**Hand-over: battery module for a rack UPS**

The customer builds modular rack UPSs and needs a hot-swap battery module: a drawer that a trained user changes while the UPS runs, without tools. Volume is 4,000 a year.

**Electrical**
- 120 V DC nominal, charged at up to 138 V; 15 A for about five minutes.
- It uses the sealed lead-acid block they stock: 12 V, 5.1 Ah, 1.85 kg, 90 x 70 x 101 mm, each size within 1 mm, and 107 mm over its push-on tabs.
- A short at the connector must be cut off inside the module.

**Their bay (fixed)**
- Clear width 218 mm; the entry's upper edge is 84 mm above the floor.
- A guide along each side reaches 11 mm inward, its underside 74.5 mm up.
- The front frame stops the module and has M4 threads 205 mm apart, 77.5 mm up.
- The floating socket takes a hood 110.5 x 24 mm and 18 mm deep. Its centre is 16.5 mm up and 37 mm right of centre, seen from the front. The hood's mouth lies 525 mm behind the frame's face.
- Contacts: five flat, 6 x 1 mm (two minus, earth, two plus), and five 2 mm signal pins, placed as on their socket drawing.

**Handling**
- At most 25 kg, and at most 25 mm in front of the frame.
- Pulls on the module and pushes on its connector reach 150 N.
- It must stop by itself with at least 150 mm still in the bay, then release by hand, with no more than 30 N from either hand.
- It may be tipped upright while carried.
- Worn blocks are replaced in a workshop with hand tools.

**Safety**
- Earth makes first and breaks last. The UPS must lose a signal at least 1 mm before the power contacts part.
- IP20: a 12 mm test finger reaches nothing live. Gas from the blocks must escape. 0 to 40 °C indoors.

The maker is a general metalworking and electrical assembly firm that cuts, forms, machines and joins in house, with regular suppliers of plastics, castings, small metal parts, electronics and soft goods.

---

## What the numbers ask for

120 V means ten blocks in series, 18.5 kg before any case. That leaves 6.5 kg for everything else. The hard cases are a 150 N pull on the handle, 150 N on the connector, and a row of five blocks (9.25 kg, 91 N) hanging on its end stop when the module is tipped upright. With roughly 23 mΩ a block, 15 A makes 15² x 0.23 = 52 W, which soaks into the blocks for five minutes.

## Fitting ten blocks under 84 mm

A block is 101 mm tall, so it must lie down, 70 mm high. Blocks laid with their height along the drawer need 5 x 107 = 535 mm, and the case is only 508 mm long. Two rows with their lids outward need 2 x 107 = 214 mm, exactly the inside width, with live tabs against steel.

So the rows lie lid to lid: 2 x 101 plus a 9 mm gap is 211 mm. The tabs stand 6 mm proud from both sides of that gap, so the rows are staggered by 38 mm and the tabs pass each other. The stagger also opens two pockets: 43 mm behind the left row (seen from the rear) for the connector's leads, and 51 mm in front of the right row for the fuse. Five moulded spacers hold the gap.

## Blocks that vary by a millimetre

Five blocks make a row of 445 to 455 mm, so a fixed fold can't hold them. Each row is pushed onto a rubber buffer by a slotted steel angle that slides 5 mm each way on two studs. Across the drawer, film shims of 1 mm take up the batch: none, one or two a side. Upward, eight foam pads 12 mm thick are squeezed to 9.75 mm. No fingers fit beside a row, so a film strap under each row has flaps to lift it by.

## A drawer of folded sheet

At 4,000 a year, 1 mm galvanised steel punched on a turret press and folded needs no large dies. A drawn or moulded case would. The tray has one inner bend radius of 0.8 mm, and its holes and ribs stay clear of the bends. The cover has two raised lands at 82 mm, which give the catches room, and low edges at 73.5 mm, which run under the guides.

The handle is folded from the front wall, 140 mm wide, with a hem under the fingers. A pull at the foot of its lip gives 150 x 11.5 / (140 x 1²/6) = 74 MPa. The wall is the problem, because it joins the sides only at the floor. Standing alone it would see 150 x 77 / (211 x 1²/6), over 300 MPa, at its lower bend. A folded beam behind the handle, spot welded to the front wall and both side walls, takes the pull into the sides at about 110 MPa.

## Stopping part way out

Two captive thumb screws hold the module home. A second lock has to stop it on the way out. A steel spring with a separate button would do this, but one moulding in glass-filled nylon holds tooth, spring arm and thumb pad together, and two of them are riveted under the cover.

Each tooth's square face lies 186 mm from the rear wall, so that much of the case is still inside when it meets the entry's edge. The centre of mass is then about 65 mm outside, and the guides hold the tail down with 219 x 65 / 186 = 77 N. The pads lie just outside the edge, under the thumbs.

The brief gives the entry's height no tolerance, so I take 0.8 mm each way, the coarse class of ISO 2768-1, and 0.5 mm for the drawer's folds and mouldings. Teeth that overlap the edge by 1.7 mm could be left with 0.4 mm, and 22 kg could drop on the user. These overlap it by 2.8 mm and keep at least 1.5 mm. At the lowest entry they must then sink 4.1 mm. An arm 3 mm thick takes about 25 N for 1.7 mm, so it would need 25 x 4.1 / 1.7 = 60 N; the catch is 2.2 mm thick and needs 60 x (2.2 / 3)³ = 24 N.

## Contacts that part in the right order

Measured from the rear wall, the tips stand at 15 mm (earth), 12.5 (signal common), 12 (power) and 10 (other signals). The UPS therefore loses a signal 2 mm before power parts. The power blades are always live, so they stand 3 mm back between six fins with gaps of 3.9 mm.

The hood, its flange and the board's seat are one moulding in glass-filled PBT. A push lands on the flange and so on the rear wall; a pull goes into two rivets. The blades have shoulders trapped between their carrier and the board, so the solder isn't the main hold. Blades are stamped from brass strip and tinned. Pins are cold headed and gilt.

## One fuse, in the middle

A breaker would reset but takes more room. A 10 x 38 mm cartridge fuse, 20 A and 600 V DC, fits the front pocket. Placed between the fifth and sixth blocks, it leaves two halves of 60 V once pulled, which makes workshop service safer. A creased film guard stands between it and the front vents and folds over it. Links and power leads are 12 AWG: 15 / 3.3 = 4.5 A/mm². Two blades a pole have 6 mm² at their tails.

## Bought parts

Blocks, fuse, clips, temperature probe, thumb screws, clinch hardware, rivets and screws are catalogue items. Film, foam and rubber are cut with steel-rule dies.

## Order of assembly

1. Weld the beam into the tray and clinch in the studs, standoffs and thumb screws.
2. Solder the heavy leads to the loose connector board, build the connector around it, and rivet it to the rear wall.
3. Stick in liner, shims and buffers.
4. Link and strap each row on the bench, lower it in, push it home with its stop and tighten the nuts.
5. Fit guard and fuse board, plug the leads, and put the fuse in last.
6. Rivet the catches to the cover, stick on the pads, and screw the cover down, the middle front screw first.

## Check against the brief

**Bay: met but for the guides' tolerance.** The case is 216 mm wide and the lands clear the entry's edge by 2 mm. The cover's edges clear the guides by 1 mm, less than the 0.8 + 0.5 mm taken for the catches, so they could bind, and blocks 71 mm high leave them only 0.25 mm to come down. The customer is to confirm that the guides lie no lower than 74 mm. The hood's mouth lies 525 mm behind the ears' rear faces.

**Front projection: met,** 21 mm. **Mass: met,** rated 22.3 kg; the pieces weigh 21.4 kg.

**Voltage and current: met** for 120 V, for 138 V on charge (13.8 V a block, and the fuse takes 600 V) and for wires and blades. The tracks of both boards, which carry the same 15 A, are still to be worked out. The five minutes are to be tested with the stocked blocks.

**Short at the connector: met.** The fuse breaks 10 kA, against an estimated 0.55 kA.

**150 N on handle and connector:** met by calculation for handle and beam (74 and 110 MPa, where even the softer grade DX52D yields only from 140); the push on the connector and the catches' hold at the stop are to be tested.

**Stop: met by calculation for an entry of 84 ± 0.8 mm,** with 186 mm left in the bay; the customer is to confirm that tolerance, and a clear height of 87.3 mm behind the edge. **Thumb force:** at most 24 N by calculation, to be tested.

**Contact order: met,** 2 mm. **Tipped upright: met while carried,** 57 of those 140 MPa in the row stop; **missed for setting it down** on the connector's end.

**Finger and gas: met on paper, except at the signal pins.** The vents are 6.4 mm holes in both end walls and the cover. A finger can touch the signal pins, and the string's taps are meant to reach them only through resistors on the fuse board; the resistors' values and the current through a finger must be settled before release. The finger test is to be done.

**Block replacement: met,** with a screwdriver and a spanner; new blocks need new straps and fresh tape for the spacers. **Swap without tools: met,** by thumb screws and pads. **0 to 40 °C: to be tested** at 15 A.

Weak spots, of which I accept only the second; the model that follows still has the other two, and they hold up its release:
- A short within one half of the string bypasses the fuse; only insulation, spacers and distance guard against it. We have to ask the customer whether that is enough or further fuses must divide the string.
- A blown fuse means taking the cover off.
- The hood stands 18 mm proud, and the module must not be set down on it: a cracked hood could bare the live blades. Feet on the rear wall must reach past its mouth and take the weight; whether they fit, and where, depends on the room beside and behind the socket, which the customer has to tell us.

design.py (build123d, millimetres) builds the pieces and their assembly, and ends with product, the parts list, where each made piece names the folder of its shop programs. Its other words: bodies: what moves as one, the first standing still; joins: how the copies of a body hold; joints: a tree, each at 0 in the pose drawn; flexible: thin and springy; stops: copies that meet at the end of a range; order: each copy with the way it comes from, and how far; show: about six seconds of the product at work; set: formed after fitting; hosted: borne by the machine named in part_of; part_of: the larger machine; limbs: a latch, tab or flap that bends as part of its piece; yearly: how many are made in a year; spec: the ratings, loads, sizes and flows of such a product; tools: tool points with their payload; harnesses: wires and cables with their ends, holds and runs, cut to length. Part 1 of 2:

FILE: design.py
"""Hot-swap battery module for a rack UPS: ten 12 V blocks in series in a steel drawer. The connector end (rear) lies at y = 0."""
from build123d import *

# Case
W, L, H = 216, 508, 83
T, R = 1, 0.8  # sheet and inner bend radius
BEND = R + T
SEAM, RELIEF = 0.3, 2.4  # corner gap; reach of the corner relief
SIDE_H = 68.5
LAND_Z, CHANNEL_Z = 82, 73.5
CHANNEL_X, LAND_X = 25.5, 96
SKIRT_X, SKIRT_Z = W / 2, SIDE_H + 0.5  # the skirts end flush over the side walls and leave the whole width to the blocks
COVER_END = L - T - BEND
TAB_W, TAB_H, TAB_X = 16, 9.5, 86
NICK_L, NICK_W = 7, 1.2  # reliefs beside the rear tabs
SCREW_X, SCREW_DROP, FRONT_DROP = 85, 6, 7
SCREW_SLOT, FRONT_HOLE, FRONT_TAB_H = (5.5, 4.6), 4, 12
COLLAR_THREAD, COLLAR_H = 4, 1.2  # tapped collars in the rear wall
CLINCH_HOLE = 4.2  # for self-clinching M3 nuts and standoffs
REAR_SCREWS = [(-SCREW_X, LAND_Z - SCREW_DROP), (0, CHANNEL_Z - SCREW_DROP), (SCREW_X, LAND_Z - SCREW_DROP)]
FRONT_SCREWS = [(s * SCREW_X, LAND_Z - FRONT_DROP) for s in (-1, 1)]
BRACKET_W, BRACKET_L, BRACKET_H, BRACKET_REACH, BUSH_H = 154, 11.5, 12.5, 6.5, 6
BRACKET_LEG, BRACKET_LEG_X, BRACKET_LIP, BRACKET_LIP_XS, BRACKET_EAR = 25, 103, 6, (20, 98), (8, 9.6)
TOP_SCREW_Y = L - T - BRACKET_REACH
TOP_HOLE = 3.4  # ISO 273 medium, which leaves the cover a seat on the standoff's end
HANDLE_W, HANDLE_OUT, HANDLE_LIP, HANDLE_NOTCH, EAR_R = 140, 20, 12, 3, 4
HANDLE_HEM = 4  # leg of the hem inside the lip
THUMB_SCREWS = [(-102.5, 77.5), (102.5, 77.5)]
FERRULE_D, FERRULE_H, THUMB_TIP, THUMB_TRAVEL, THUMB_PITCH = 6.4, 10, -T, 4.9, 0.7
RIB_L, RIB_H = 195, 2.5
REAR_RIB, FRONT_RIB = (55, 7), (35.5, 4)  # height of the middle, width of the flat
VENT_D, VENT_PITCH = 6.4, 8
CATCH_X, PAD_Y, PAD_HOLE = 56, 204, 26
WINDOW_W, WINDOW_L, WINDOW_Y = 20, 32, 171
DIMPLE_YS, DIMPLE_D, DIMPLE_H = (111, 235), 14, 2
DIMPLES = [(s * CATCH_X, y) for s in (-1, 1) for y in DIMPLE_YS]
NIB_X, NIB_YS, NIB_W, NIB_L, NIB_RISE = 85.5, (47, 259, 471), 7.5, 6, 12
RIVET_D, RIVET_HOLE, RIVET_GRIP = 4, 4.1, 4
MOULDED_RIVET_HOLE, WASHER_T = 4.5, 0.8
EARTH_STUD, STUD_D, STUD_L, RING_T, WAVE_T = (-99, 12), 4, 10, 1, 0.5

# Catch
CATCH_T, TOOTH_H, TOOTH_PLAY = 2.2, 5.8, 0.7  # the tooth overlaps the upper edge of the maker's bay, 84 above its floor, by 2.8
CATCH_W, CATCH_END, ARM_W, ARM_L, ARM_END, ARM_SLOT, CATCH_SWING = 54, 13, 42, 73, 14, 2, 5.7
TAPER_L, TIP_T = 31, 1  # the pad thins toward its tip, for travel above the block

# Connector, about the middle of its flange, z toward the socket; the maker's own drawer interface
CONN_X, CONN_Z, RIVET_SPAN = -37, 16.5, 128
FLANGE_W, FLANGE_H, FLANGE_T, FLANGE_EAR = 107, 29, 3, 5.5
HOOD_W, HOOD_H, HOOD_L, HOOD_R, HOOD_WALL, NOSE = 110.5, 24, 18, 5, 2, 3
GUIDE_XS, DIVIDER_X, KEY_YS = (-1.5, 7, 17, 26, 33.5, 41), -10, (-6, 0)
EARTH_TIP, BLADE_TIP = 15, 12  # contacts make in the order earth, common, power, signals
PIN_XS, PIN_Y, PIN_D, PIN_TIP, LONG_PIN_TIP = (-6.5, 1.5, 11.5, 22, 30), -7, 2, 10, 12.5
LEDGE_END, LEDGE_TOP, LEDGE_FACE, SPARE_XS = 49, -5, 4, (37.5, 45)
PIN_COLLAR_D, PIN_COLLAR_H, TAIL_D, TAIL_END, TIGHT = 3.2, 0.8, 1.7, 11, 0.02
CARRIER_X, CARRIER_Y, CARRIER_W, CARRIER_H, CARRIER_FACE, CARRIER_WALL = -29.5, 1, 34, 10, 15, 1.5
CARRIER_FLOOR, CARRIER_BACK, SLOT_CHAMFER = 1, -2, 0.3
BLADE_PITCH, FIN_T, FINS = 5.2, 1.3, 6
BLADE_W, BLADE_T, BLADE_CORNER = 6, 1, 0.4
BLADE_XS = [CARRIER_X + i * BLADE_PITCH for i in range(-2, 3)]  # two minus, earth, two plus
SHOULDER_W, BLADE_PLAY, TAIL_W = 8, 0.1, 1.5
TAIL_YS = [CARRIER_Y + s * (BLADE_W - TAIL_W) / 2 for s in (-1, 1)]
BOARD_X, BOARD_W, BOARD_H, BOARD_T, BOARD_BACK = -8.5, 93, 20.5, 1.6, 8
BOARD_SCREWS = [(CARRIER_X + s * 21.5, CARRIER_Y) for s in (-1, 1)] + [(27, CARRIER_Y)]
LEAD_PITCH, LEAD_Y = 1.5 * BLADE_PITCH, 7.2
LEAD_PADS = [(CARRIER_X + i * LEAD_PITCH, LEAD_Y) for i in (-1, 0, 1)]  # minus, earth, plus
TAIL_HOLE, BLADE_HOLE, LEAD_HOLE, MOUNT_HOLE = 2, 2.2, 2.8, 3.2
SEAT_Y, SEAT_H, SEAT_R, SEAT_WALL = 1, BOARD_H + 2, 2.5, 1.8  # the shroud's skirt, on which the board lies
ROOF_W, ROOF_L, TIE_W, TIE_L = 38, 21, 2.5, 5
OPENING, OPENING_W, OPENING_H = (CONN_X + BOARD_X, CONN_Z + SEAT_Y), BOARD_W + 0.5, SEAT_H + 0.5

# Blocks, within 1 each way, lie in two rows, lid to lid, staggered so that their terminals pass each other
BLOCK_L, BLOCK_W, BLOCK_H, BLOCK_R, ROW = 90, 70, 101, 2, 5
F2_W, F2_T, F2_L, F2_TOP, F2_SPAN, F2_EDGE = 6.35, 0.8, 11, 107, 68, 8  # F2 quick-connect tabs
ROW_GAP, SPACER_W, SPACER_H, SPACER_WALL, SPACER_Y = 9, 10, 68, 2, 23.5
EYE_D, EYE_MOUTH, EYE_Z = 2.8, 1.8, 64.5
LINER_W, LINER_L, LINER_T = 24, 480, 0.25
STRAP_W, STRAP_FLAP, STRAP_SLOT = 50, 45, (34, 16)
REAR_BUFFER, FRONT_BUFFER = (90, 7, 5), (90, 13, 12)  # length, width, sheet
SHIM_L, SHIM_W, SHIM_T, SHIM_Z = 420, 10, 1, 9
PAD_L, PAD_W, PAD_T = 20, 12, 12
ROW_L, ROW_X = ROW * BLOCK_L, (ROW_GAP + BLOCK_H) / 2
LEFT_Y, RIGHT_Y = L - T - FRONT_BUFFER[1] - ROW_L, T + REAR_BUFFER[2]  # rear face of each row
BLOCK_Z = T + LINER_T
SPACER_YS = [LEFT_Y + SPACER_Y + i * BLOCK_L for i in range(ROW)]
STOP_W, STOP_L, STOP_H, STOP_T = 74, 21, 16, 1.5
STOP_REACH, STOP_SPAN, STOP_SLOT, STOP_TRAVEL = 13, 60, 4.5, 5  # it slides 5 each way, for rows of 445 to 455
STOPS = [(-ROW_X, LEFT_Y - LINER_T - STOP_REACH), (ROW_X, RIGHT_Y + ROW_L + LINER_T + STOP_REACH)]
STOP_STUDS = [(x + s * STOP_SPAN / 2, y) for x, y in STOPS for s in (-1, 1)]
PROBE_X, PROBE_Z, PROBE_L, PROBE_T = -18, 25, 15, 4

# Fuse between the two rows, under its guard in the pocket behind the front vents
FUSE_X, FUSE_Y, STANDOFF_H = 59, 492, 8
FUSE_BOARD_W, FUSE_BOARD_H, FUSE_BOARD_SHIFT = 90, 26, 3.5
FUSE_SCREWS, FUSE_TABS = [(-40, 0), (0, 0), (40, 0)], [(-28, 0), (28, 0)]
FUSE_D, FUSE_L, FUSE_CAP, FUSE_AXIS = 10.3, 38, 10, 10  # IEC 60269 10x38
CLIP_X, CLIP_W, CLIP_T, CLIP_LEG, CLIP_HOLE = 15, 8, 0.6, 5, 2.3
F2_LEG_PITCH, F2_LEG_HOLE = 5, 1.6
GUARD_W, GUARD_H, GUARD_T, GUARD_R, GUARD_FRONT, GUARD_BACK, GUARD_HOLE = 91, 28, 0.5, 1, 11, 8.5, 4.6
FLAP_W, FLAP_RISE = 47, 2.5

UP = (Align.CENTER, Align.CENTER, Align.MIN)
REAR_WALL = Plane.XZ  # outer face, normal outward
FRONT_WALL = Plane.XZ.offset(T - L)  # inner face, normal inward


def staggered(u, v, count, rows):
    """Vent centres: rows of count and count - 1 holes in turn."""
    return [(u + (i + j % 2 / 2) * VENT_PITCH, v + j * VENT_PITCH) for j in range(rows) for i in range(count - j % 2)]


REAR_VENTS = staggered(39, 9.5, 8, 5)
FRONT_VENTS = staggered(23.5, 8.5, 10, 3) + staggered(23.5, 46.5, 10, 3)
COVER_VENTS = [(s * x, y) for s in (-1, 1) for start, count in ((13, 10), (278, 13))
               for y, x in staggered(start, CATCH_X - 2 * VENT_PITCH, count, 5)]
# Top edge of the rear wall, which carries the cover and dips under its tabs: from x, to x, height
REAR_STEPS = [(0, 14, CHANNEL_Z - 2 * T), (14, CHANNEL_X + 2 * T, CHANNEL_Z - T), (CHANNEL_X + 2 * T, 72, LAND_Z - T),
              (72, LAND_X - 2 * T, LAND_Z - 2 * T), (LAND_X - 2 * T, W / 2 - T - SEAM, CHANNEL_Z - 2 * T)]
FLANGE_RIVETS = [(CONN_X + s * RIVET_SPAN / 2, CONN_Z) for s in (-1, 1)]
WALL_NICKS = [(s * REAR_STEPS[-1][0], REAR_STEPS[-1][2] + NICK_W / 2) for s in (-1, 1)]
COVER_NICKS = [(s * (TAB_W + NICK_W) / 2, BEND - NICK_L / 2) for s in (-1, 1)]
STANDOFFS = [(FUSE_X + x, FUSE_Y + y) for x, y in FUSE_SCREWS]


def folded(*corners, t=T, r=R):
    """Section of folded sheet along the corners of its middle line."""
    with BuildSketch() as section:
        with BuildLine():
            FilletPolyline(*corners, radius=r + t / 2)
        trace(line_width=t)
    return section.sketch


def boss(length, width, height):
    """An emboss on a patch of sheet under z = 0: a flat top with round ends, and blended walls at 45 degrees."""
    with BuildPart() as form:
        for margin, amount, taper in ((height + T, -T, 0), (height, height, 45)):
            with BuildSketch():
                if length > width:
                    SlotOverall(length + 2 * margin, width + 2 * margin)
                else:
                    Circle(width / 2 + margin)
            extrude(amount=amount, taper=taper)
        foot, top = form.faces().filter_by(Plane.XY).sort_by(Axis.Z)[1:]
        fillet(foot.inner_wires()[0].edges() + top.edges(), T / 2)
    return form.part


def lance(width, length, rise):
    """Opening and tab of a lance whose root lies on the x axis, in the sheet's middle plane."""
    with BuildPart() as opening:
        Box(width, length, T, align=(Align.CENTER, Align.MIN, Align.CENTER))
    with BuildPart() as tab:
        add(opening.part.rotate(Axis.X, rise))
        Cylinder(T / 2, width, rotation=(0, 90, 0))
    return opening.part, tab.part


def make_tray():
    m = T / 2
    with BuildPart() as tray:
        # floor and end walls
        with BuildSketch(Plane.YZ):
            add(folded((m, SIDE_H), (m, m), (L - m, m), (L - m, SIDE_H)))
        extrude(amount=W / 2 - RELIEF, both=True)
        with BuildSketch(REAR_WALL):
            for x0, x1, top in REAR_STEPS:
                with Locations((x0, RELIEF)):
                    Rectangle(x1 - x0, top - RELIEF, align=Align.MIN)
            mirror(about=Plane.YZ)
        extrude(amount=-T)
        with BuildSketch(FRONT_WALL) as front:
            with Locations((0, RELIEF)):
                Rectangle(W, H - RELIEF, align=(Align.CENTER, Align.MIN))
            fillet(front.vertices().group_by(Axis.Y)[-1], EAR_R)
            with Locations((0, H)):
                Rectangle(HANDLE_W + 2 * HANDLE_NOTCH, 2 * HANDLE_NOTCH, mode=Mode.SUBTRACT)
        extrude(amount=-T)
        # handle, hemmed where the fingers pull
        with BuildSketch(Plane.YZ):
            with Locations((L + HANDLE_OUT - BEND, H - HANDLE_LIP + BEND)):
                Circle(BEND)
                Circle(R, mode=Mode.SUBTRACT)
                Rectangle(2 * BEND, BEND, align=(Align.CENTER, Align.MIN), mode=Mode.SUBTRACT)
                with Locations((-BEND, 0)):
                    Rectangle(T, HANDLE_HEM, align=Align.MIN)
            add(folded((L - m, SIDE_H), (L - m, H - m), (L + HANDLE_OUT - m, H - m), (L + HANDLE_OUT - m, H - HANDLE_LIP + BEND)))
        extrude(amount=HANDLE_W / 2, both=True)
        # side walls
        with BuildSketch(Plane.XZ.offset(-RELIEF)):
            add(folded((m - W / 2, SIDE_H), (m - W / 2, m), (W / 2 - m, m), (W / 2 - m, SIDE_H)))
        extrude(amount=2 * RELIEF - L)
        with Locations((-W / 2, 0, RELIEF), (W / 2 - T, 0, RELIEF)):
            Box(T, L - T - SEAM, SIDE_H - RELIEF, align=Align.MIN)
        # ribs, pressed inward
        for y, way, (z, width) in ((0, 1, REAR_RIB), (L, -1, FRONT_RIB)):
            rib = boss(RIB_L, width, RIB_H).rotate(Axis.X, -90 * way)
            add(Pos(0, y + way * T, z) * rib)
            add(Pos(0, y, z) * rib, mode=Mode.SUBTRACT)
        # collars for the rear screws
        with BuildSketch(REAR_WALL.offset(-T)), Locations(*REAR_SCREWS):
            Circle((COLLAR_THREAD + T) / 2)
            Circle(COLLAR_THREAD / 2, mode=Mode.SUBTRACT)
        extrude(amount=-COLLAR_H)
        # vents and holes
        with BuildSketch(REAR_WALL):
            for places, d in ((REAR_VENTS, VENT_D), (REAR_SCREWS, COLLAR_THREAD), (FLANGE_RIVETS, RIVET_HOLE)):
                with Locations(*places):
                    Circle(d / 2)
            with Locations(OPENING):
                Rectangle(OPENING_W, OPENING_H)
            with Locations(*WALL_NICKS):
                Rectangle(NICK_L, NICK_W)
        with BuildSketch(FRONT_WALL):
            for places, d in ((FRONT_VENTS, VENT_D), (FRONT_SCREWS, FRONT_HOLE), (THUMB_SCREWS, FERRULE_D)):
                with Locations(*places):
                    Circle(d / 2)
        with BuildSketch(Plane.XY.offset(T)):
            for places, d in ((STANDOFFS, CLINCH_HOLE), ([EARTH_STUD, *STOP_STUDS], STUD_D)):
                with Locations(*places):
                    Circle(d / 2)
        extrude(amount=-T, mode=Mode.SUBTRACT)
    return tray.part


def make_cover():
    m = T / 2
    low, high = CHANNEL_Z - m, LAND_Z - m
    half = [(CHANNEL_X + m, low), (CHANNEL_X + m, high), (LAND_X - m, high), (LAND_X - m, low), (SKIRT_X - m, low), (SKIRT_X - m, SKIRT_Z)]
    with BuildPart() as cover:
        with BuildSketch(Plane.XZ.offset(-R)):
            add(folded(*[(-x, z) for x, z in reversed(half)], *half))
        extrude(amount=R - COVER_END)
        # three tabs outside the rear wall, two inside the front wall
        for x, z in ((-TAB_X, high), (0, low), (TAB_X, high)):
            with BuildSketch(Plane.YZ.offset(x)):
                add(folded((BEND, z), (-m, z), (-m, z + m - TAB_H)))
                if x:
                    add(folded((COVER_END - T, z), (L - T - m, z), (L - T - m, z + m - FRONT_TAB_H)))
        extrude(amount=TAB_W / 2, both=True)
        with BuildSketch(FRONT_WALL), Locations(*FRONT_SCREWS):
            Circle(CLINCH_HOLE / 2)
        with BuildSketch(REAR_WALL), Locations(*REAR_SCREWS):
            SlotOverall(*SCREW_SLOT)
        extrude(amount=T, mode=Mode.SUBTRACT)
        # dimples that sink the rivet heads
        dimple = boss(DIMPLE_D, DIMPLE_D, DIMPLE_H).rotate(Axis.X, 180)
        with Locations(*DIMPLES):
            add(Pos(Z=LAND_Z - T) * dimple)
            add(Pos(Z=LAND_Z) * dimple, mode=Mode.SUBTRACT)
        # lanced nibs along the edges
        opening, tab = lance(NIB_W, NIB_L, -NIB_RISE)
        with Locations(*[Location((s * (NIB_X - NIB_L / 2), y, high), -90 * s) for s in (-1, 1) for y in NIB_YS]):
            add(opening, mode=Mode.SUBTRACT)
            add(tab)
        # vents, rivet holes and the openings for the catches
        with BuildSketch(Plane.XY.offset(LAND_Z)):
            with Locations(*COVER_VENTS):
                Circle(VENT_D / 2)
            with Locations(*DIMPLES):
                Circle(RIVET_HOLE / 2)
            with Locations((-CATCH_X, PAD_Y), (CATCH_X, PAD_Y)):
                Circle(PAD_HOLE / 2)
            with Locations((-CATCH_X, WINDOW_Y), (CATCH_X, WINDOW_Y)):
                Rectangle(WINDOW_W, WINDOW_L)
        with BuildSketch(Plane.XY.offset(CHANNEL_Z)):
            with Locations((0, TOP_SCREW_Y)):
                Circle(TOP_HOLE / 2)
            with Locations(*COVER_NICKS):
                Rectangle(NICK_W, NICK_L)
        extrude(amount=-T - DIMPLE_H, mode=Mode.SUBTRACT)
    return cover.part


def make_cover_bracket():
    """Beam behind the handle, which leads its pull into both side walls and takes the screw in the channel; origin under that screw"""
    m, side, back = T / 2, W / 2 - 1.5 * T, BRACKET_REACH - BRACKET_L
    with BuildPart() as bracket:
        with BuildSketch():
            with Locations((0, BRACKET_REACH - BRACKET_L / 2)):
                Rectangle(2 * BRACKET_LEG_X, BRACKET_L - 2 * BEND)
            Rectangle(*BRACKET_EAR)
        extrude(amount=T)
        # flange on the front wall, stiffening lip toward the blocks, leg on the side wall
        with BuildSketch(Plane.YZ):
            add(folded((0, m), (BRACKET_REACH - m, m), (BRACKET_REACH - m, BRACKET_H)))
        extrude(amount=BRACKET_W / 2)
        with BuildSketch(Plane.YZ.offset(BRACKET_LIP_XS[0])):
            add(folded((0, m), (back + m, m), (back + m, T - BRACKET_LIP)))
        extrude(amount=BRACKET_LIP_XS[1] - BRACKET_LIP_XS[0])
        with BuildSketch(Plane.XZ.offset(-back)):
            add(folded((BRACKET_LEG_X, m), (side, m), (side, T - BRACKET_LEG)))
        extrude(amount=SEAM - BRACKET_L)
        mirror(about=Plane.YZ)
        Hole(CLINCH_HOLE / 2)
    return bracket.part


def make_row_stop():
    """Slotted angle whose flat face pushes a row onto its buffer; origin between its studs"""
    m = STOP_T / 2
    with BuildPart() as stop:
        with BuildSketch(Plane.YZ):
            add(folded((STOP_REACH - STOP_L, m), (STOP_REACH - m, m), (STOP_REACH - m, STOP_H), t=STOP_T, r=R * STOP_T / T))
        extrude(amount=STOP_W / 2, both=True)
        with BuildSketch(), GridLocations(STOP_SPAN, 0, 2, 1):
            SlotCenterPoint((0, -STOP_TRAVEL), (0, STOP_TRAVEL), STOP_SLOT)
        extrude(amount=STOP_T, mode=Mode.SUBTRACT)
    return stop.part


def pad_relief():
    """Wedge that is taken from under the pad."""
    tip = ARM_END + ARM_SLOT / 2
    with BuildPart() as wedge:
        with BuildSketch(Plane.YZ):
            Polygon((tip - TAPER_L, -CATCH_T), (tip, -CATCH_T), (tip, -TIP_T), align=None)
        extrude(amount=(ARM_W + ARM_SLOT) / 2, both=True)
    return wedge.part


def make_catch():
    """Frame with a spring arm that carries tooth and pad; origin in the pad's middle, on the cover's underside."""
    seats = [(0, y - PAD_Y) for y in DIMPLE_YS]
    tooth_w, tooth_l, tooth_y = WINDOW_W - 2 * TOOTH_PLAY, WINDOW_L - 2 * TOOTH_PLAY, WINDOW_Y - PAD_Y
    foot = T - 0.3  # the ramp starts under the cover's face
    ramp = Plane((0, tooth_y - tooth_l / 2, foot), z_dir=(0, foot - TOOTH_H, tooth_l - 2))
    with BuildPart() as hollow:
        with BuildSketch(Plane.XY.offset(-CATCH_T)), Locations((0, tooth_y)):
            RectangleRounded(tooth_w - 5, tooth_l - 5, 1)
        extrude(amount=TOOTH_H, taper=1)
        split(bisect_by=ramp.offset(-CATCH_T), keep=Keep.BOTTOM)
    with BuildPart() as catch:
        with BuildSketch(), Locations((0, tooth_y)):
            Rectangle(tooth_w, tooth_l)
        extrude(amount=TOOTH_H, taper=1)
        split(bisect_by=ramp, keep=Keep.BOTTOM)
        with BuildSketch():
            with Locations((0, sum(DIMPLE_YS) / 2 - PAD_Y)):
                RectangleRounded(CATCH_W, DIMPLE_YS[1] - DIMPLE_YS[0] + 2 * CATCH_END, 10)
            with Locations((0, -ARM_L)):
                Rectangle(ARM_W + 2 * ARM_SLOT, ARM_L + ARM_END + ARM_SLOT, align=(Align.CENTER, Align.MIN), mode=Mode.SUBTRACT)
                Rectangle(ARM_W, ARM_L, align=(Align.CENTER, Align.MIN))
            SlotOverall(ARM_W, 2 * ARM_END)
            with Locations((0, -ARM_L)), GridLocations(ARM_W + ARM_SLOT, 0, 2, 1):
                Circle(ARM_SLOT / 2, mode=Mode.SUBTRACT)
        extrude(amount=-CATCH_T)
        top = catch.faces().filter_by(Plane.XY).filter_by_position(Axis.Z, -0.1, 0.1)[0]
        fillet(top.inner_wires().sort_by(SortBy.LENGTH)[0].edges(), 0.5)
        add([hollow.part, pad_relief()], mode=Mode.SUBTRACT)
        # grip rings
        for radius in (2, 5, 8, 11):
            Torus(radius, 0.6)
        # seats under the dimples
        for radius, drop, mode in ((DIMPLE_D / 2 + 1.5, RIVET_GRIP - T - WASHER_T, Mode.ADD), (DIMPLE_D / 2 + 0.7, 0, Mode.SUBTRACT)):
            with Locations(*[(x, y, -DIMPLE_H - drop) for x, y in seats]):
                Cone(radius, radius + DIMPLE_H, DIMPLE_H, align=UP, mode=mode)
        with Locations(*seats):
            Hole(MOULDED_RIVET_HOLE / 2)
    return catch.part


def make_shroud():
    inner_w, inner_h = HOOD_W - 2 * HOOD_WALL, HOOD_H - 2 * HOOD_WALL
    depth, floor = HOOD_L - FLANGE_T, Plane.XY.offset(FLANGE_T)
    with BuildPart() as shroud:
        # flange with two ears
        with BuildSketch() as flange:
            tip, x, y = RIVET_SPAN / 2 + 1.6 * FLANGE_EAR, FLANGE_W / 2, FLANGE_H / 2
            Polygon((tip, 0), (x, y), (-x, y), (-tip, 0), (-x, -y), (x, -y), align=None)
            fillet(flange.vertices(), FLANGE_EAR)
        extrude(amount=FLANGE_T)
        fillet(shroud.edges().group_by(Axis.Z)[-1], 0.5)
        # hood with a tapered nose
        with BuildSketch(floor):
            RectangleRounded(HOOD_W, HOOD_H, HOOD_R)
        extrude(amount=depth - NOSE, taper=1)
        extrude(shroud.faces().sort_by(Axis.Z)[-1], amount=NOSE, taper=12)
        fillet(shroud.faces().filter_by(Plane.XY).sort_by(Axis.Z)[1].inner_wires()[0].edges(), 0.6)
        with BuildSketch(floor):
            RectangleRounded(inner_w, inner_h, HOOD_R - HOOD_WALL)
        extrude(amount=depth, taper=-0.6, mode=Mode.SUBTRACT)
        fillet(shroud.edges(Select.LAST).group_by(Axis.Z)[0], 0.8)
        # guide ribs, polarising keys, and the barrier between power and signals
        with BuildSketch(floor):
            with Locations(*[(x, -inner_h / 2 + 0.9) for x in GUIDE_XS]):
                Rectangle(1.4, 3)
            with Locations(*[(s * (inner_w / 2 - 1), y) for s, y in zip((-1, 1), KEY_YS)]):
                Rectangle(3.5, 1.4)
        extrude(amount=depth - 1, taper=0.6)
        with BuildSketch(floor), Locations((DIVIDER_X, 0)):
            Rectangle(1.5, inner_h + HOOD_WALL)
        extrude(amount=CARRIER_FACE - FLANGE_T, taper=0.6)
        with BuildSketch(floor):
            with Locations((DIVIDER_X, LEDGE_TOP)):
                Rectangle(LEDGE_END - DIVIDER_X, LEDGE_TOP + inner_h / 2 + 0.5, align=(Align.MIN, Align.MAX))
            with Locations(*[(x, 0) for x in PIN_XS + SPARE_XS]):
                Rectangle(1.4, inner_h + 1)
        extrude(amount=LEDGE_FACE - FLANGE_T)
        # skirt through the rear wall, with the board's seat and screw bosses
        with BuildSketch(), Locations((BOARD_X, SEAT_Y)):
            RectangleRounded(BOARD_W, SEAT_H, SEAT_R)
        extrude(amount=-ROOF_L, taper=0.6)
        with BuildSketch(), Locations((BOARD_X, SEAT_Y)):
            RectangleRounded(BOARD_W - 2 * SEAT_WALL, SEAT_H - 2 * SEAT_WALL, SEAT_R - SEAT_WALL)
        extrude(amount=-ROOF_L, taper=-0.6, mode=Mode.SUBTRACT)
        with BuildSketch(), Locations(*BOARD_SCREWS):
            Circle(6.4 / 2)
        extrude(amount=-BOARD_BACK, taper=1)
        with Locations(*[(x, y, -BOARD_BACK) for x, y in BOARD_SCREWS]):
            Cylinder(2.4 / 2, BOARD_BACK + 0.8, align=UP, mode=Mode.SUBTRACT)
        # only its top wall runs on past the board, as a roof over the live joints, notched for the leads' ties
        with BuildSketch(Plane.XY.offset(-BOARD_BACK)):
            Rectangle(RIVET_SPAN, FLANGE_H)
            with Locations((CARRIER_X, FLANGE_H / 2)):
                Rectangle(ROOF_W, FLANGE_H, mode=Mode.SUBTRACT)
        extrude(amount=-ROOF_L, mode=Mode.SUBTRACT)
        with BuildSketch(Plane.XY.offset(-ROOF_L)), Locations((CARRIER_X, 0)), GridLocations(LEAD_PITCH, 0, len(LEAD_PADS) + 1, 1):
            Rectangle(TIE_W, FLANGE_H)
        extrude(amount=TIE_L, taper=1, mode=Mode.SUBTRACT)
        # holes through the flange
        with BuildSketch():
            with GridLocations(RIVET_SPAN, 0, 2, 1):
                Circle(MOULDED_RIVET_HOLE / 2)
            with Locations(*[(x, PIN_Y) for x in PIN_XS]):
                Circle((PIN_D - TIGHT) / 2)
            with Locations((CARRIER_X, CARRIER_Y)):
                RectangleRounded(CARRIER_W + 0.2, CARRIER_H + 0.2, 2.1)
        extrude(amount=LEDGE_FACE, mode=Mode.SUBTRACT)
    return shroud.part


def make_blade_carrier():
    """Six fins keep a finger from the power blades, which stand back between them."""
    with BuildPart() as carrier:
        with BuildSketch():
            RectangleRounded(CARRIER_W, CARRIER_H, 2)
        extrude(amount=CARRIER_FACE, taper=0.6)
        with BuildSketch():
            RectangleRounded(CARRIER_W + 1, CARRIER_H + 2 * CARRIER_WALL, 2)  # collar behind the flange, which takes the pull
        extrude(amount=CARRIER_BACK, taper=1)
        with BuildSketch(Plane.XY.offset(CARRIER_FACE)):
            RectangleRounded(CARRIER_W - 2 * CARRIER_WALL, CARRIER_H - 2 * CARRIER_WALL, 0.8)
            with GridLocations(BLADE_PITCH, 0, FINS, 1):
                Rectangle(FIN_T, CARRIER_H, mode=Mode.SUBTRACT)
        extrude(amount=CARRIER_FLOOR - CARRIER_FACE, taper=0.6, mode=Mode.SUBTRACT)
        with BuildSketch(Plane.XY.offset(CARRIER_FLOOR)), GridLocations(BLADE_PITCH, 0, len(BLADE_XS), 1):
            Rectangle(BLADE_T + BLADE_PLAY, BLADE_W + BLADE_PLAY)
        extrude(amount=CARRIER_BACK - CARRIER_FLOOR, mode=Mode.SUBTRACT)
        # the slots' mouths clear the radii at the blades' shoulders
        chamfer(carrier.edges(Select.LAST).group_by(Axis.Z)[0], SLOT_CHAMFER)
    return carrier.part


def blade_outline(tip):
    """With x toward the socket: lead-in, blade, shoulder, solder tail."""
    edge, shoulder = BLADE_W / 2, SHOULDER_W / 2
    half = [(tip, edge - 1), (tip - 1, edge), (CARRIER_BACK, edge), (CARRIER_BACK, shoulder), (-BOARD_BACK, shoulder), (-BOARD_BACK, edge),
            (-TAIL_END, edge), (-TAIL_END, edge - TAIL_W), (-BOARD_BACK, edge - TAIL_W)]
    return half + [(x, -y) for x, y in reversed(half)]


def make_power_blade(tip=BLADE_TIP):
    """Its shoulders are trapped between carrier and board, so that the solder takes neither push nor pull."""
    with BuildPart() as blade:
        with BuildSketch() as outline:
            Polygon(*blade_outline(tip), align=None)
            fillet(outline.vertices(), BLADE_CORNER)
        extrude(amount=BLADE_T / 2, both=True)
    return blade.part


def make_earth_blade():
    """The longest contact: it makes first and breaks last."""
    return make_power_blade(EARTH_TIP)


def pin_profile(tip):
    """Radius and height from the thinner solder tail over seat and collar to the pointed tip."""
    r, tail, collar, top = PIN_D / 2, TAIL_D / 2, PIN_COLLAR_D / 2, LEDGE_FACE + PIN_COLLAR_H
    return [(0, -TAIL_END), (tail - 0.2, -TAIL_END), (tail, 0.5 - TAIL_END), (tail, -0.5), (r, 0), (r, LEDGE_FACE), (collar, LEDGE_FACE),
            (collar, top), (r, top), (r, tip - 0.8), (r - 0.4, tip), (0, tip)]


def make_signal_pin(tip=PIN_TIP):
    """The shortest contact: the presence signal goes before the power does. The knurl under its collar is drawn plain"""
    with BuildPart() as pin:
        with BuildSketch(Plane.XZ):
            Polygon(*pin_profile(tip), align=None)
        revolve()
    return pin.part


def make_common_pin():
    """Longer, so that it makes before the other signals."""
    return make_signal_pin(LONG_PIN_TIP)


def bare_board(x, y, width, height, holes):
    """Places are those of the layout, whose y points the other way."""
    with BuildPart() as board:
        with BuildSketch():
            with Locations((x, -y)):
                Rectangle(width, height)
            for places, d in holes:
                with Locations(*[(u, -v) for u, v in places]):
                    Circle(d / 2, mode=Mode.SUBTRACT)
        extrude(amount=BOARD_T)
    return board.part


BLADE_TAILS = [(x, y) for x in BLADE_XS for y in TAIL_YS]
PIN_TAILS = [(x, PIN_Y) for x in PIN_XS]
CLIP_LEGS = [(s * CLIP_X + k * CLIP_LEG, 0) for s in (-1, 1) for k in (-1, 1)]
TAB_LEGS = [(x, y + s * F2_LEG_PITCH / 2) for x, y in FUSE_TABS for s in (-1, 1)]


def make_connector_board():
    return bare_board(BOARD_X, 0, BOARD_W, BOARD_H,
                      [(BLADE_TAILS, BLADE_HOLE), (PIN_TAILS, TAIL_HOLE), (LEAD_PADS, LEAD_HOLE), (BOARD_SCREWS, MOUNT_HOLE)])


def make_fuse_board():
    return bare_board(0, FUSE_BOARD_SHIFT, FUSE_BOARD_W, FUSE_BOARD_H, [(CLIP_LEGS, CLIP_HOLE), (TAB_LEGS, F2_LEG_HOLE), (FUSE_SCREWS, MOUNT_HOLE)])


def make_fuse_guard():
    """Creased film under the board and behind the vents, with a flap over the fuse; origin on the floor under the fuse"""
    m = GUARD_T / 2
    wall, shoulder = GUARD_FRONT - m, GUARD_H - FLAP_RISE
    with BuildPart() as guard:
        for width, z in ((GUARD_W, m), (FLAP_W, GUARD_H - m)):
            with BuildSketch(Plane.YZ):
                add(folded((-GUARD_BACK, z), (wall, z), (wall, shoulder), t=GUARD_T, r=GUARD_R))
            extrude(amount=width / 2, both=True)
        with Locations(*FUSE_SCREWS):
            Cylinder(GUARD_HOLE / 2, GUARD_T, align=UP, mode=Mode.SUBTRACT)
    return guard.part


def make_liner():
    """Film on the floor under the terminals"""
    with BuildPart() as liner:
        Box(LINER_W, LINER_L, LINER_T, align=UP)
    return liner.part


def make_lifting_strap():
    """Film stuck under a row and up its ends, which joins the five blocks; its two free flaps are the handles"""
    m = LINER_T / 2
    end, top = ROW_L / 2 + m, BLOCK_W + LINER_T + m
    half = [(end, m), (end, top), (end - STRAP_FLAP, top)]
    with BuildPart() as strap:
        with BuildSketch(Plane.YZ):
            add(folded(*[(-y, z) for y, z in reversed(half)], *half, t=LINER_T, r=BLOCK_R))
        extrude(amount=STRAP_W / 2, both=True)
        with BuildSketch(Plane.XY.offset(top)), GridLocations(0, 2 * end - STRAP_FLAP, 1, 2):
            SlotOverall(*STRAP_SLOT)
        extrude(amount=LINER_T, both=True, mode=Mode.SUBTRACT)
    return strap.part


def make_row_spacer():
    """Rigid post between two lids, which keeps the terminals off the other row; the eye at its top holds the tap wires"""
    cell = (EYE_Z - EYE_D / 2 - SPACER_WALL) / 3
    with BuildPart() as spacer:
        with BuildSketch() as outline:
            Rectangle(ROW_GAP, SPACER_H, align=(Align.CENTER, Align.MIN))
            chamfer(outline.vertices().group_by(Axis.Y)[-1], 2)
        extrude(amount=SPACER_W / 2, taper=0.5)
        with BuildSketch(), Locations((0, EYE_Z)):
            Circle(EYE_D / 2)
            Rectangle(EYE_MOUTH, ROW_GAP, align=(Align.CENTER, Align.MIN))
        extrude(amount=SPACER_W / 2, mode=Mode.SUBTRACT)
        with BuildSketch(Plane.XY.offset(SPACER_W / 2)), Locations((0, (SPACER_WALL + 3 * cell) / 2)), GridLocations(0, cell, 1, 3):
            RectangleRounded(ROW_GAP - 2 * SPACER_WALL, cell - SPACER_WALL, 1)
        extrude(amount=(SPACER_WALL - SPACER_W) / 2, taper=1, mode=Mode.SUBTRACT)
        fillet(spacer.edges(Select.LAST).group_by(Axis.Z)[0], 0.5)
        mirror(about=Plane.XY)
    return spacer.part


def make_rear_buffer():
    """Rubber between the right row and the stiff foot of the rear wall"""
    with BuildPart() as buffer:
        Box(*REAR_BUFFER, align=UP)
    return buffer.part


def make_front_buffer():
    """Rubber between the left row and the foot of the front wall; it keeps the row clear of the bracket"""
    with BuildPart() as buffer:
        Box(*FRONT_BUFFER, align=UP)
    return buffer.part


def make_side_shim():
    """Stuck low on a side wall: one for a batch of blocks 101 high, none for 102, two for 100"""
    with BuildPart() as shim:
        Box(SHIM_W, SHIM_L, SHIM_T, align=UP)
    return shim.part


def make_foam_pad():
    """Stuck under the land, it holds two blocks down where they meet; drawn at its free size"""
    with BuildPart() as pad:
        Box(PAD_W, PAD_L, PAD_T, align=UP)
    return pad.part


def make_block():
    """Sealed lead-acid block, upright, plus at +x"""
    with BuildPart() as block:
        with BuildSketch():
            RectangleRounded(BLOCK_L, BLOCK_W, BLOCK_R)
        extrude(amount=BLOCK_H)
        with Locations((0, F2_EDGE - BLOCK_W / 2, F2_TOP)), GridLocations(F2_SPAN, 0, 2, 1):
            Box(F2_W, F2_T, F2_TOP - BLOCK_H, align=(Align.CENTER, Align.MIN, Align.MAX))
            Box(F2_W, F2_L, F2_T, align=(Align.CENTER, Align.MIN, Align.MAX))
    return block.part


def make_fuse():
    with BuildPart() as fuse:
        Cylinder(FUSE_D / 2 - 0.3, FUSE_L, rotation=(0, 90, 0))
        with GridLocations(FUSE_L - FUSE_CAP, 0, 2, 1):
            Cylinder(FUSE_D / 2, FUSE_CAP, rotation=(0, 90, 0))
    return fuse.part


def make_fuse_clip():
    """Sprung jaws, drawn 0.2 into the cap on each side, with an end stop at +x and two solder legs."""
    jaw, waist = FUSE_D / 2 - 0.2, 4.4
    with BuildPart() as clip:
        with BuildSketch(Plane.YZ):
            for wall, mode in ((CLIP_T, Mode.ADD), (0, Mode.SUBTRACT)):
                half = [(waist + wall, CLIP_T - wall), (waist + wall, FUSE_AXIS + 3), (waist + wall + 1.5, FUSE_AXIS + 6)]
                Polygon(*half, *[(-y, z) for y, z in reversed(half)], align=None, mode=mode)
                with Locations((0, FUSE_AXIS)):
                    Circle(jaw + wall, mode=mode)
        extrude(amount=CLIP_W / 2, both=True)
        Box(2 * CLIP_LEG + CLIP_T, 4, CLIP_T, align=UP)
        with Locations((CLIP_LEG, 0)):
            Box(CLIP_T, 4, FUSE_AXIS, align=UP)
        with Locations((0, 0, -3)), GridLocations(2 * CLIP_LEG, 0, 2, 1):
            Box(CLIP_T, 2, 3, align=UP)
    return clip.part


def make_board_tab():
    """F2 quick-connect tab on two solder legs."""
    with BuildPart() as tab:
        Box(F2_T, F2_W, F2_L, align=UP)
        with Locations((0, 0, -3)), GridLocations(0, F2_LEG_PITCH, 1, 2):
            Box(F2_T, 1.1, 3, align=UP)
    return tab.part


def make_probe():
    with BuildPart() as probe:
        Box(PROBE_L, 6, PROBE_T, align=UP)
    return probe.part


def make_blind_rivet():
    """As set: dome head above z = 0, bulb behind the grip."""
    r = RIVET_D / 2
    with BuildPart() as rivet:
        with BuildSketch(Plane.XZ):
            with BuildLine():
                Polyline((1.1, 1.2), (1.1, -RIVET_GRIP - 3), (r, -RIVET_GRIP - 3), (r + 0.9, -RIVET_GRIP - 1.5), (r + 0.9, -RIVET_GRIP),
                         (r, -RIVET_GRIP), (r, 0), (RIVET_D, 0), (RIVET_D, 0.3))
                RadiusArc((RIVET_D, 0.3), (1.1, 1.2), -6)
            make_face()
        revolve()
    return rivet.part


def make_ferrule():
    with BuildPart() as ferrule:
        Cylinder(8.5 / 2, FERRULE_H, align=UP)
        with Locations((0, 0, -T)):
            Cylinder(FERRULE_D / 2, T, align=UP)
        Hole(4.1 / 2)
    return ferrule.part


def cross_recess(d):
    with BuildPart() as recess:
        for angle in (0, 90):
            with BuildSketch(Plane.XZ.rotated((0, 0, angle))):
                Polygon((-0.55 * d, 0), (-0.15 * d, -0.55 * d), (0.15 * d, -0.55 * d), (0.55 * d, 0), align=None)
        extrude(amount=d / 8, both=True)
    return recess.part


def make_thumb_screw():
    """Captive M4 panel screw, drawn undone: its tip is then flush with the ear."""
    knob_d, top = 11, 19
    with BuildPart() as screw:
        with Locations((0, 0, FERRULE_H - 1)):
            Cylinder(knob_d / 2, top - FERRULE_H + 1, align=UP)
            chamfer(screw.edges().sort_by(Axis.Z)[-1], 0.8)
            Cylinder(8.7 / 2, THUMB_TRAVEL + 1, align=UP, mode=Mode.SUBTRACT)
        with PolarLocations(knob_d / 2, 20, 9):
            Cylinder(0.4, top, align=UP, mode=Mode.SUBTRACT)
        with Locations((0, 0, THUMB_TIP)):
            Cylinder(4 / 2, top, align=UP)
        add(Pos(Z=top) * cross_recess(4), mode=Mode.SUBTRACT)
    return screw.part


def make_pan_screw(d, length, head_d, head_h):
    with BuildPart() as screw:
        Cylinder(head_d / 2, head_h, align=UP)
        fillet(screw.edges().sort_by(Axis.Z)[-1], 0.45 * head_h)
        with Locations((0, 0, -length)):
            Cylinder(d / 2, length, align=UP)
        add(Pos(Z=head_h) * cross_recess(d), mode=Mode.SUBTRACT)
    return screw.part


def make_ring(bore, d, height):
    """A standoff without its flush clinch head, or a washer drawn flat"""
    with BuildPart() as ring:
        Cylinder(d / 2, height, align=UP)
        Hole(bore / 2)
    return ring.part


def make_clinch_nut():
    with BuildPart() as nut:
        Cylinder(6.3 / 2, 1.5, align=UP)
        with Locations((0, 0, -0.9)):
            Cylinder(CLINCH_HOLE / 2, 0.9, align=UP)
        Hole(3 / 2)
    return nut.part


def make_stud():
    """Its flush clinch head is left off"""
    with BuildPart() as stud:
        Cylinder(STUD_D / 2, STUD_L, align=UP)
    return stud.part


def make_nut(locking=False):
    with BuildPart() as nut:
        with BuildSketch():
            RegularPolygon(7 / 2, 6, major_radius=False)
        extrude(amount=3.2)
        if locking:
            Cylinder(6.6 / 2, 5, align=UP)
        Hole(STUD_D / 2)
    return nut.part

# The string runs forward along the left row (Block-1 to 5), through the fuse, and back along the right row
BLOCKS = [Plane((-way * (ROW_GAP / 2 + BLOCK_H), start + way * (i + 0.5) * BLOCK_L, BLOCK_Z + BLOCK_W / 2), (0, way, 0), (way, 0, 0)).location
          for way, start in ((1, LEFT_Y), (-1, RIGHT_Y + ROW_L)) for i in range(ROW)]

if __name__ == "__main__":
    to_rear, to_front = Rot(X=90), Rot(X=-90)
    connector = Pos(CONN_X, 0, CONN_Z) * to_rear
    fuse_seat = Pos(FUSE_X, FUSE_Y, STANDOFF_H + BOARD_T)
    rows = [(-1, LEFT_Y), (1, RIGHT_Y)]
    catch, blade, pin, rivet, block = make_catch(), make_power_blade(), make_signal_pin(), make_blind_rivet(), make_block()
    stop, strap, spacer, pad = make_row_stop(), make_lifting_strap(), make_row_spacer(), make_foam_pad()
    shim, clip, board_tab, standoff = make_side_shim(), make_fuse_clip(), make_board_tab(), make_ring(3, CLINCH_HOLE, STANDOFF_H)
    washer, wave_washer = make_ring(4.3, 9, WASHER_T), make_ring(3.2, 7, WAVE_T)
    ferrule, thumb_screw, clinch_nut, stud, lock_nut = make_ferrule(), make_thumb_screw(), make_clinch_nut(), make_stud(), make_nut(locking=True)
    m4, m3, tapping = make_pan_screw(4, 6, 8, 3.1), make_pan_screw(3, 6, 5.6, 2.4), make_pan_screw(2.9, 9.5, 5.5, 2.4)
    assembly = Compound(children=[
        Location() * make_tray(),  # Tray-1
        Location() * make_cover(),  # Cover-1
        Pos(0, TOP_SCREW_Y, CHANNEL_Z - T - BUSH_H) * make_cover_bracket(),  # Cover bracket-1
        Pos(0, TOP_SCREW_Y, CHANNEL_Z - T - BUSH_H) * make_ring(3, CLINCH_HOLE, BUSH_H),  # Bracket standoff-1
        *[Pos(x, L - 2 * T, z) * to_rear * clinch_nut for x, z in FRONT_SCREWS],  # Clinch nut
        *[Pos(s * CATCH_X, PAD_Y, LAND_Z - T) * catch for s in (-1, 1)],  # Catch
        *[Pos(x, y, LAND_Z - DIMPLE_H - RIVET_GRIP) * washer for x, y in DIMPLES],  # Rivet washer
        *[Pos(x, y, LAND_Z - DIMPLE_H) * rivet for x, y in DIMPLES],  # Blind rivet
        *[Pos(x, -FLANGE_T, z) * to_rear * rivet for x, z in FLANGE_RIVETS],  # Blind rivet
        connector * make_shroud(),  # Shroud-1
        connector * Pos(CARRIER_X, CARRIER_Y) * make_blade_carrier(),  # Blade carrier-1
        *[connector * Pos(x, CARRIER_Y) * Rot(Y=-90) * blade for x in BLADE_XS[:2] + BLADE_XS[3:]],  # Power blade
        connector * Pos(BLADE_XS[2], CARRIER_Y) * Rot(Y=-90) * make_earth_blade(),  # Earth blade-1
        *[connector * Pos(x, PIN_Y) * pin for x in PIN_XS[:2] + PIN_XS[3:]],  # Signal pin
        connector * Pos(PIN_XS[2], PIN_Y) * make_common_pin(),  # Common pin-1
        Pos(CONN_X, BOARD_BACK, CONN_Z) * to_front * make_connector_board(),  # Connector board-1
        *[Pos(CONN_X + x, BOARD_BACK + BOARD_T, CONN_Z + y) * to_front * tapping for x, y in BOARD_SCREWS],  # Board screw
        Pos(*EARTH_STUD) * stud,  # Earth stud-1
        Pos(*EARTH_STUD, T + RING_T) * make_ring(4.3, 9, WAVE_T),  # Earth washer-1
        Pos(*EARTH_STUD, T + RING_T + WAVE_T) * make_nut(),  # Earth nut-1
        Pos(0, L / 2, T) * make_liner(),  # Liner-1
        *[place * block for place in BLOCKS],  # Block
        *[Pos(s * ROW_X, y + ROW_L / 2, T) * strap for s, y in rows],  # Lifting strap
        *[Pos(0, y, BLOCK_Z) * to_rear * spacer for y in SPACER_YS],  # Row spacer
        *[Pos(s * (W / 2 - T), y + ROW_L / 2, SHIM_Z) * Rot(Y=-90 * s) * shim for s, y in rows],  # Side shim
        Pos(-ROW_X, L - T - FRONT_BUFFER[1] / 2, BEND) * make_front_buffer(),  # Front buffer-1
        Pos(ROW_X, T, BEND + REAR_BUFFER[1] / 2) * to_front * make_rear_buffer(),  # Rear buffer-1
        *[Pos(x, y, T) * Rot(Z=angle) * stop for (x, y), angle in zip(STOPS, (0, 180))],  # Row stop
        *[Pos(x, y) * stud for x, y in STOP_STUDS],  # Stop stud
        *[Pos(x, y, T + STOP_T) * washer for x, y in STOP_STUDS],  # Stop washer
        *[Pos(x, y, T + STOP_T + WASHER_T) * lock_nut for x, y in STOP_STUDS],  # Stop nut
        *[Pos(s * (LAND_X - T - PAD_W / 2), y + i * BLOCK_L, LAND_Z - T - PAD_T) * pad for s, y in rows for i in range(1, ROW)],  # Foam pad
        Pos(PROBE_X, LEFT_Y, PROBE_Z) * to_rear * make_probe(),  # Temperature probe-1
        *[Pos(x, y) * standoff for x, y in STANDOFFS],  # Standoff
        Pos(FUSE_X, FUSE_Y, T) * make_fuse_guard(),  # Fuse guard-1
        Pos(FUSE_X, FUSE_Y, STANDOFF_H) * make_fuse_board(),  # Fuse board-1
        *[fuse_seat * Rot(Z=angle) * Pos(CLIP_X, 0) * clip for angle in (180, 0)],  # Fuse clip
        *[fuse_seat * Pos(x, y) * board_tab for x, y in FUSE_TABS],  # Board tab
        fuse_seat * Pos(Z=FUSE_AXIS) * make_fuse(),  # Fuse-1
        *[fuse_seat * Pos(x, y) * wave_washer for x, y in FUSE_SCREWS],  # Wave washer
        *[fuse_seat * Pos(x, y, WAVE_T) * m3 for x, y in FUSE_SCREWS],  # Screw M3
        *[Pos(x, L, z) * to_front * m3 for x, z in FRONT_SCREWS],  # Screw M3
        *[Pos(x, -T, z) * to_rear * m4 for x, z in REAR_SCREWS],  # Screw M4
        Pos(0, TOP_SCREW_Y, CHANNEL_Z) * m3,  # Screw M3-6
        *[Pos(x, L, z) * to_front * ferrule for x, z in THUMB_SCREWS],  # Ferrule
        *[Pos(x, L, z) * to_front * thumb_screw for x, z in THUMB_SCREWS],  # Thumb screw
    ])

VOLTS, AMPS = 120, 15


def copies(name, first, last):
    return [f"{name}-{n}" for n in range(first, last + 1)]


def put(names, way, travel):
    return {"put": [names] if isinstance(names, str) else names, "from": way, "travel": travel}


def terminal(n, pole):
    """Insulated receptacle on the plus (1) or minus (-1) tab of block n."""
    at = BLOCKS[n - 1] * Pos(pole * F2_SPAN / 2, F2_EDGE + F2_L - BLOCK_W / 2 - 3, F2_TOP - F2_T / 2)
    return {"on": f"Block-{n}", "by": "spade 6.3", "at": list(at.position), "out": [0, 0, 1], "row": [0, 1, 0]}


def link(n):
    """Series link from block n to the next, fitted while the row's tabs lie open."""
    return {"name": f"Link {n}", "after": f"Lifting strap-{1 + n // ROW}", "ends": {"a": terminal(n, 1), "b": terminal(n + 1, -1)},
            "runs": [["a", 40, "b"]], "wires": [[f"LINK{n}", "a.1", "b.1", "AWG12 flex black", AMPS]]}


def pigtail(name, net, colour, ref, pad, end, after, way):
    """Heavy wire, soldered to the loose connector board and tied to the shroud's roof."""
    tie = {"tie": "Shroud-1", "at": [CONN_X + pad[0], ROOF_L - TIE_L / 2, CONN_Z + pad[1] + 0.5], "along": [0, 1, 0], "after": "Board screw-1"}
    return {"name": name, "after": after, "ends": {"a": {"board": "Connector board-1", "ref": ref, "by": "solder", "after": "Connector board-1"}, "b": end},
            "holds": {"t": tie}, "runs": [["a", 8, "t", *way, "b"]], "wires": [[net, "a.1", "b.1", f"AWG12 flex {colour}", 0 if net == "PE" else AMPS]]}


def fuse_lead(name, net, colour, n, end, way):
    """Heavy wire, pushed onto its block while row n lies on the bench, and onto the fuse board's tab in the open pocket."""
    x, y = FUSE_TABS[n - 1]
    tab = {"on": f"Board tab-{n}", "by": "spade 6.3", "at": [FUSE_X + x, FUSE_Y + y, STANDOFF_H + BOARD_T + F2_L - 3], "out": [0, 0, 1], "row": [0, 1, 0]}
    return {"name": name, "after": "Screw M3-1", "ends": {"a": tab, "b": {**end, "after": f"Lifting strap-{n}"}},
            "runs": [["a", *way, "b"]], "wires": [[net, "a.1", "b.1", f"AWG12 flex {colour}", AMPS]]}


EARTH_RING = {"on": "Earth stud-1", "by": "ring M4", "at": [*EARTH_STUD, T], "out": [0, 1, 0], "row": [0, 0, 1]}
HARNESSES = [
    *[link(n) for n in range(1, 2 * ROW) if n != ROW],
    pigtail("Minus lead", "BAT-", "black", "J1", LEAD_PADS[0], terminal(1, -1), "Earth nut-1", [125, [-68, 35, 40], [-35, 40, 50], [-10, 40, 51], [0, 46, 48]]),
    pigtail("Earth lead", "PE", "green-yellow", "J7", LEAD_PADS[1], EARTH_RING, "Stop nut-1", [60, [-82, 36, 15]]),
    pigtail("Plus lead", "BAT+", "red", "J2", LEAD_PADS[2], terminal(10, 1), "Stop nut-3", [95, [-47, 30, 36], [-15, 20, 51]]),
    fuse_lead("Left fuse lead", "MID_LO", "red", 1, terminal(5, 1), [65, [16, 487, 50]]),
    fuse_lead("Right fuse lead", "MID_HI", "black", 2, terminal(6, -1), [140, [76, 480, 48], [40, 463, 51], [10, 461, 51], [0, 454, 48]]),
    {"name": "Fuse taps", "after": "Screw M3-1",
     "ends": {"a": {"board": "Fuse board-1", "ref": "J3"}, "b": {"board": "Connector board-1", "ref": "J5"}},
     "holds": {f"t{n}": {"by": f"Row spacer-{n}", "at": [0, y, BLOCK_Z + EYE_Z], "along": [0, 1, 0]} for n, y in enumerate(SPACER_YS, 1)},
     "runs": [{"via": ["a", 135, [50, 478, 55], [10, 472, 64], [0, 455, 66], "t5", 91, "t4", 91, "t3", 91, "t2", 91, "t1",
                       100, [0, 44, 65], [-20, 32, 58], [-30, 31, 30], "b"], "cover": "twisted"}],
     "wires": [["TAP_LO", "a.1", "b.1", "AWG24 blue", 0.001], ["TAP_HI", "a.2", "b.2", "AWG24 orange", 0.001]]},
    {"name": "Probe lead", "after": "Temperature probe-1",
     "ends": {"a": {"on": "Temperature probe-1", "by": "lead", "at": [PROBE_X - PROBE_L / 2, LEFT_Y - PROBE_T / 2, PROBE_Z], "out": [-1, 0, 0],
                    "row": [0, 0, 1], "pitch": 1.5}, "b": {"board": "Connector board-1", "ref": "J6"}},
     "runs": [["a", 40, "b"]],
     "wires": [["COM", "a.1", "b.1", "AWG26 white", 0.001], ["TEMP", "a.2", "b.2", "AWG26 white", 0.001]]},
]
ABOVE, BELOW, REAR, FRONT, LEFT, RIGHT = [0, 0, 1], [0, 0, -1], [0, -1, 0], [0, 1, 0], [-1, 0, 0], [1, 0, 0]
PAST_BRACKET = [[0, 0, 25], [0, -10, 0], [0, 0, 65]]
STEEL = {"material": "galvanised steel DX51D", "finish": "zinc steel"}
PANEL_SCREW = {"bought": "captive panel screw M4, self-clinching, spring-loaded knurled knob", "material": "steel", "finish": "nickel"}
BLADES, PINS = copies("Power blade", 1, 4) + ["Earth blade-1"], copies("Signal pin", 1, 4) + ["Common pin-1"]
FLOOR_FASTENERS = copies("Standoff", 1, 3) + copies("Stop stud", 1, 4) + ["Earth stud-1"]
SIDES = [(1, "left"), (2, "right")]
FILM = {"material": "PC V0", "finish": "black plastic"}
RUBBER = {"material": "rubber EPDM", "finish": "black rubber"}  # self-adhesive, 70 Shore A
TURNS = 360 * THUMB_TRAVEL / THUMB_PITCH

product = {
    "name": "UPS rack battery module",
    "yearly": 4000,
    "part_of": "modular rack UPS",
    "pieces": {
        "Tray": {"folder": "tray", **STEEL},
        "Cover": {"folder": "cover", **STEEL},
        "Cover bracket": {"folder": "cover_bracket", **STEEL},
        "Catch": {"folder": "catch", "material": "PA6-GF30 V0", "finish": "black plastic"},
        "Shroud": {"folder": "shroud", "material": "PBT-GF30 V0", "finish": "black plastic"},
        "Blade carrier": {"folder": "blade_carrier", "material": "PBT-GF30 V0", "finish": "#4d4a36 plastic"},
        "Power blade": {"folder": "power_blade", "material": "brass C260", "finish": "tin"},
        "Earth blade": {"folder": "earth_blade", "material": "brass C260", "finish": "tin"},
        "Signal pin": {"folder": "signal_pin", "material": "brass C260", "finish": "gold"},
        "Common pin": {"folder": "common_pin", "material": "brass C260", "finish": "gold"},
        "Connector board": {"folder": "connector_board", "material": "FR4", "finish": "green"},
        "Fuse board": {"folder": "fuse_board", "material": "FR4", "finish": "green"},
        "Liner": {"folder": "liner", **FILM},
        "Side shim": {"folder": "side_shim", **FILM},
        "Fuse guard": {"folder": "fuse_guard", **FILM, "flexible": True},
        "Lifting strap": {"folder": "lifting_strap", **FILM, "set": True},
        "Row spacer": {"folder": "row_spacer", "material": "ABS V0", "finish": "black plastic"},
        "Row stop": {"folder": "row_stop", **STEEL},
        "Front buffer": {"folder": "front_buffer", **RUBBER},
        "Rear buffer": {"folder": "rear_buffer", **RUBBER},
        # the foam is soft, self-adhesive, flame-retardant EPDM sponge, ASTM D1056 2A1
        "Foam pad": {"folder": "foam_pad", "material": "foam", "finish": "black foam"},
        "Block": {"bought": "sealed lead-acid battery 12 V 5.1 Ah high-rate, 90 x 70 x 101, F2 tabs", "material": "ABS", "finish": "black plastic", "grams": 1850},
        "Fuse": {"bought": "cartridge fuse 10x38 20 A 600 V DC 10 kA", "material": "ceramic", "finish": "white", "grams": 9},
        "Fuse clip": {"bought": "PCB fuse clip for 10.3 mm caps, 30 A, with end stop", "material": "phosphor bronze", "finish": "tin", "grams": 2, "flexible": True},
        "Board tab": {"bought": "PCB quick-connect tab 6.35 x 0.8, 25 A", "material": "brass", "finish": "tin", "grams": 0.5},
        "Temperature probe": {"bought": "NTC 10k self-adhesive surface probe with leads", "material": "epoxy", "finish": "black plastic", "grams": 1},
        "Blind rivet": {"bought": "blind rivet ISO 15977 4x8", "material": "aluminium", "finish": "aluminium", "grams": 0.5, "set": True},
        "Ferrule": {**PANEL_SCREW, "grams": 3},
        "Thumb screw": {**PANEL_SCREW, "grams": 6, "threads": [{"male": True, "d": 4, "pitch": THUMB_PITCH, "from": [0, 0, 5], "to": [0, 0, THUMB_TIP]}]},
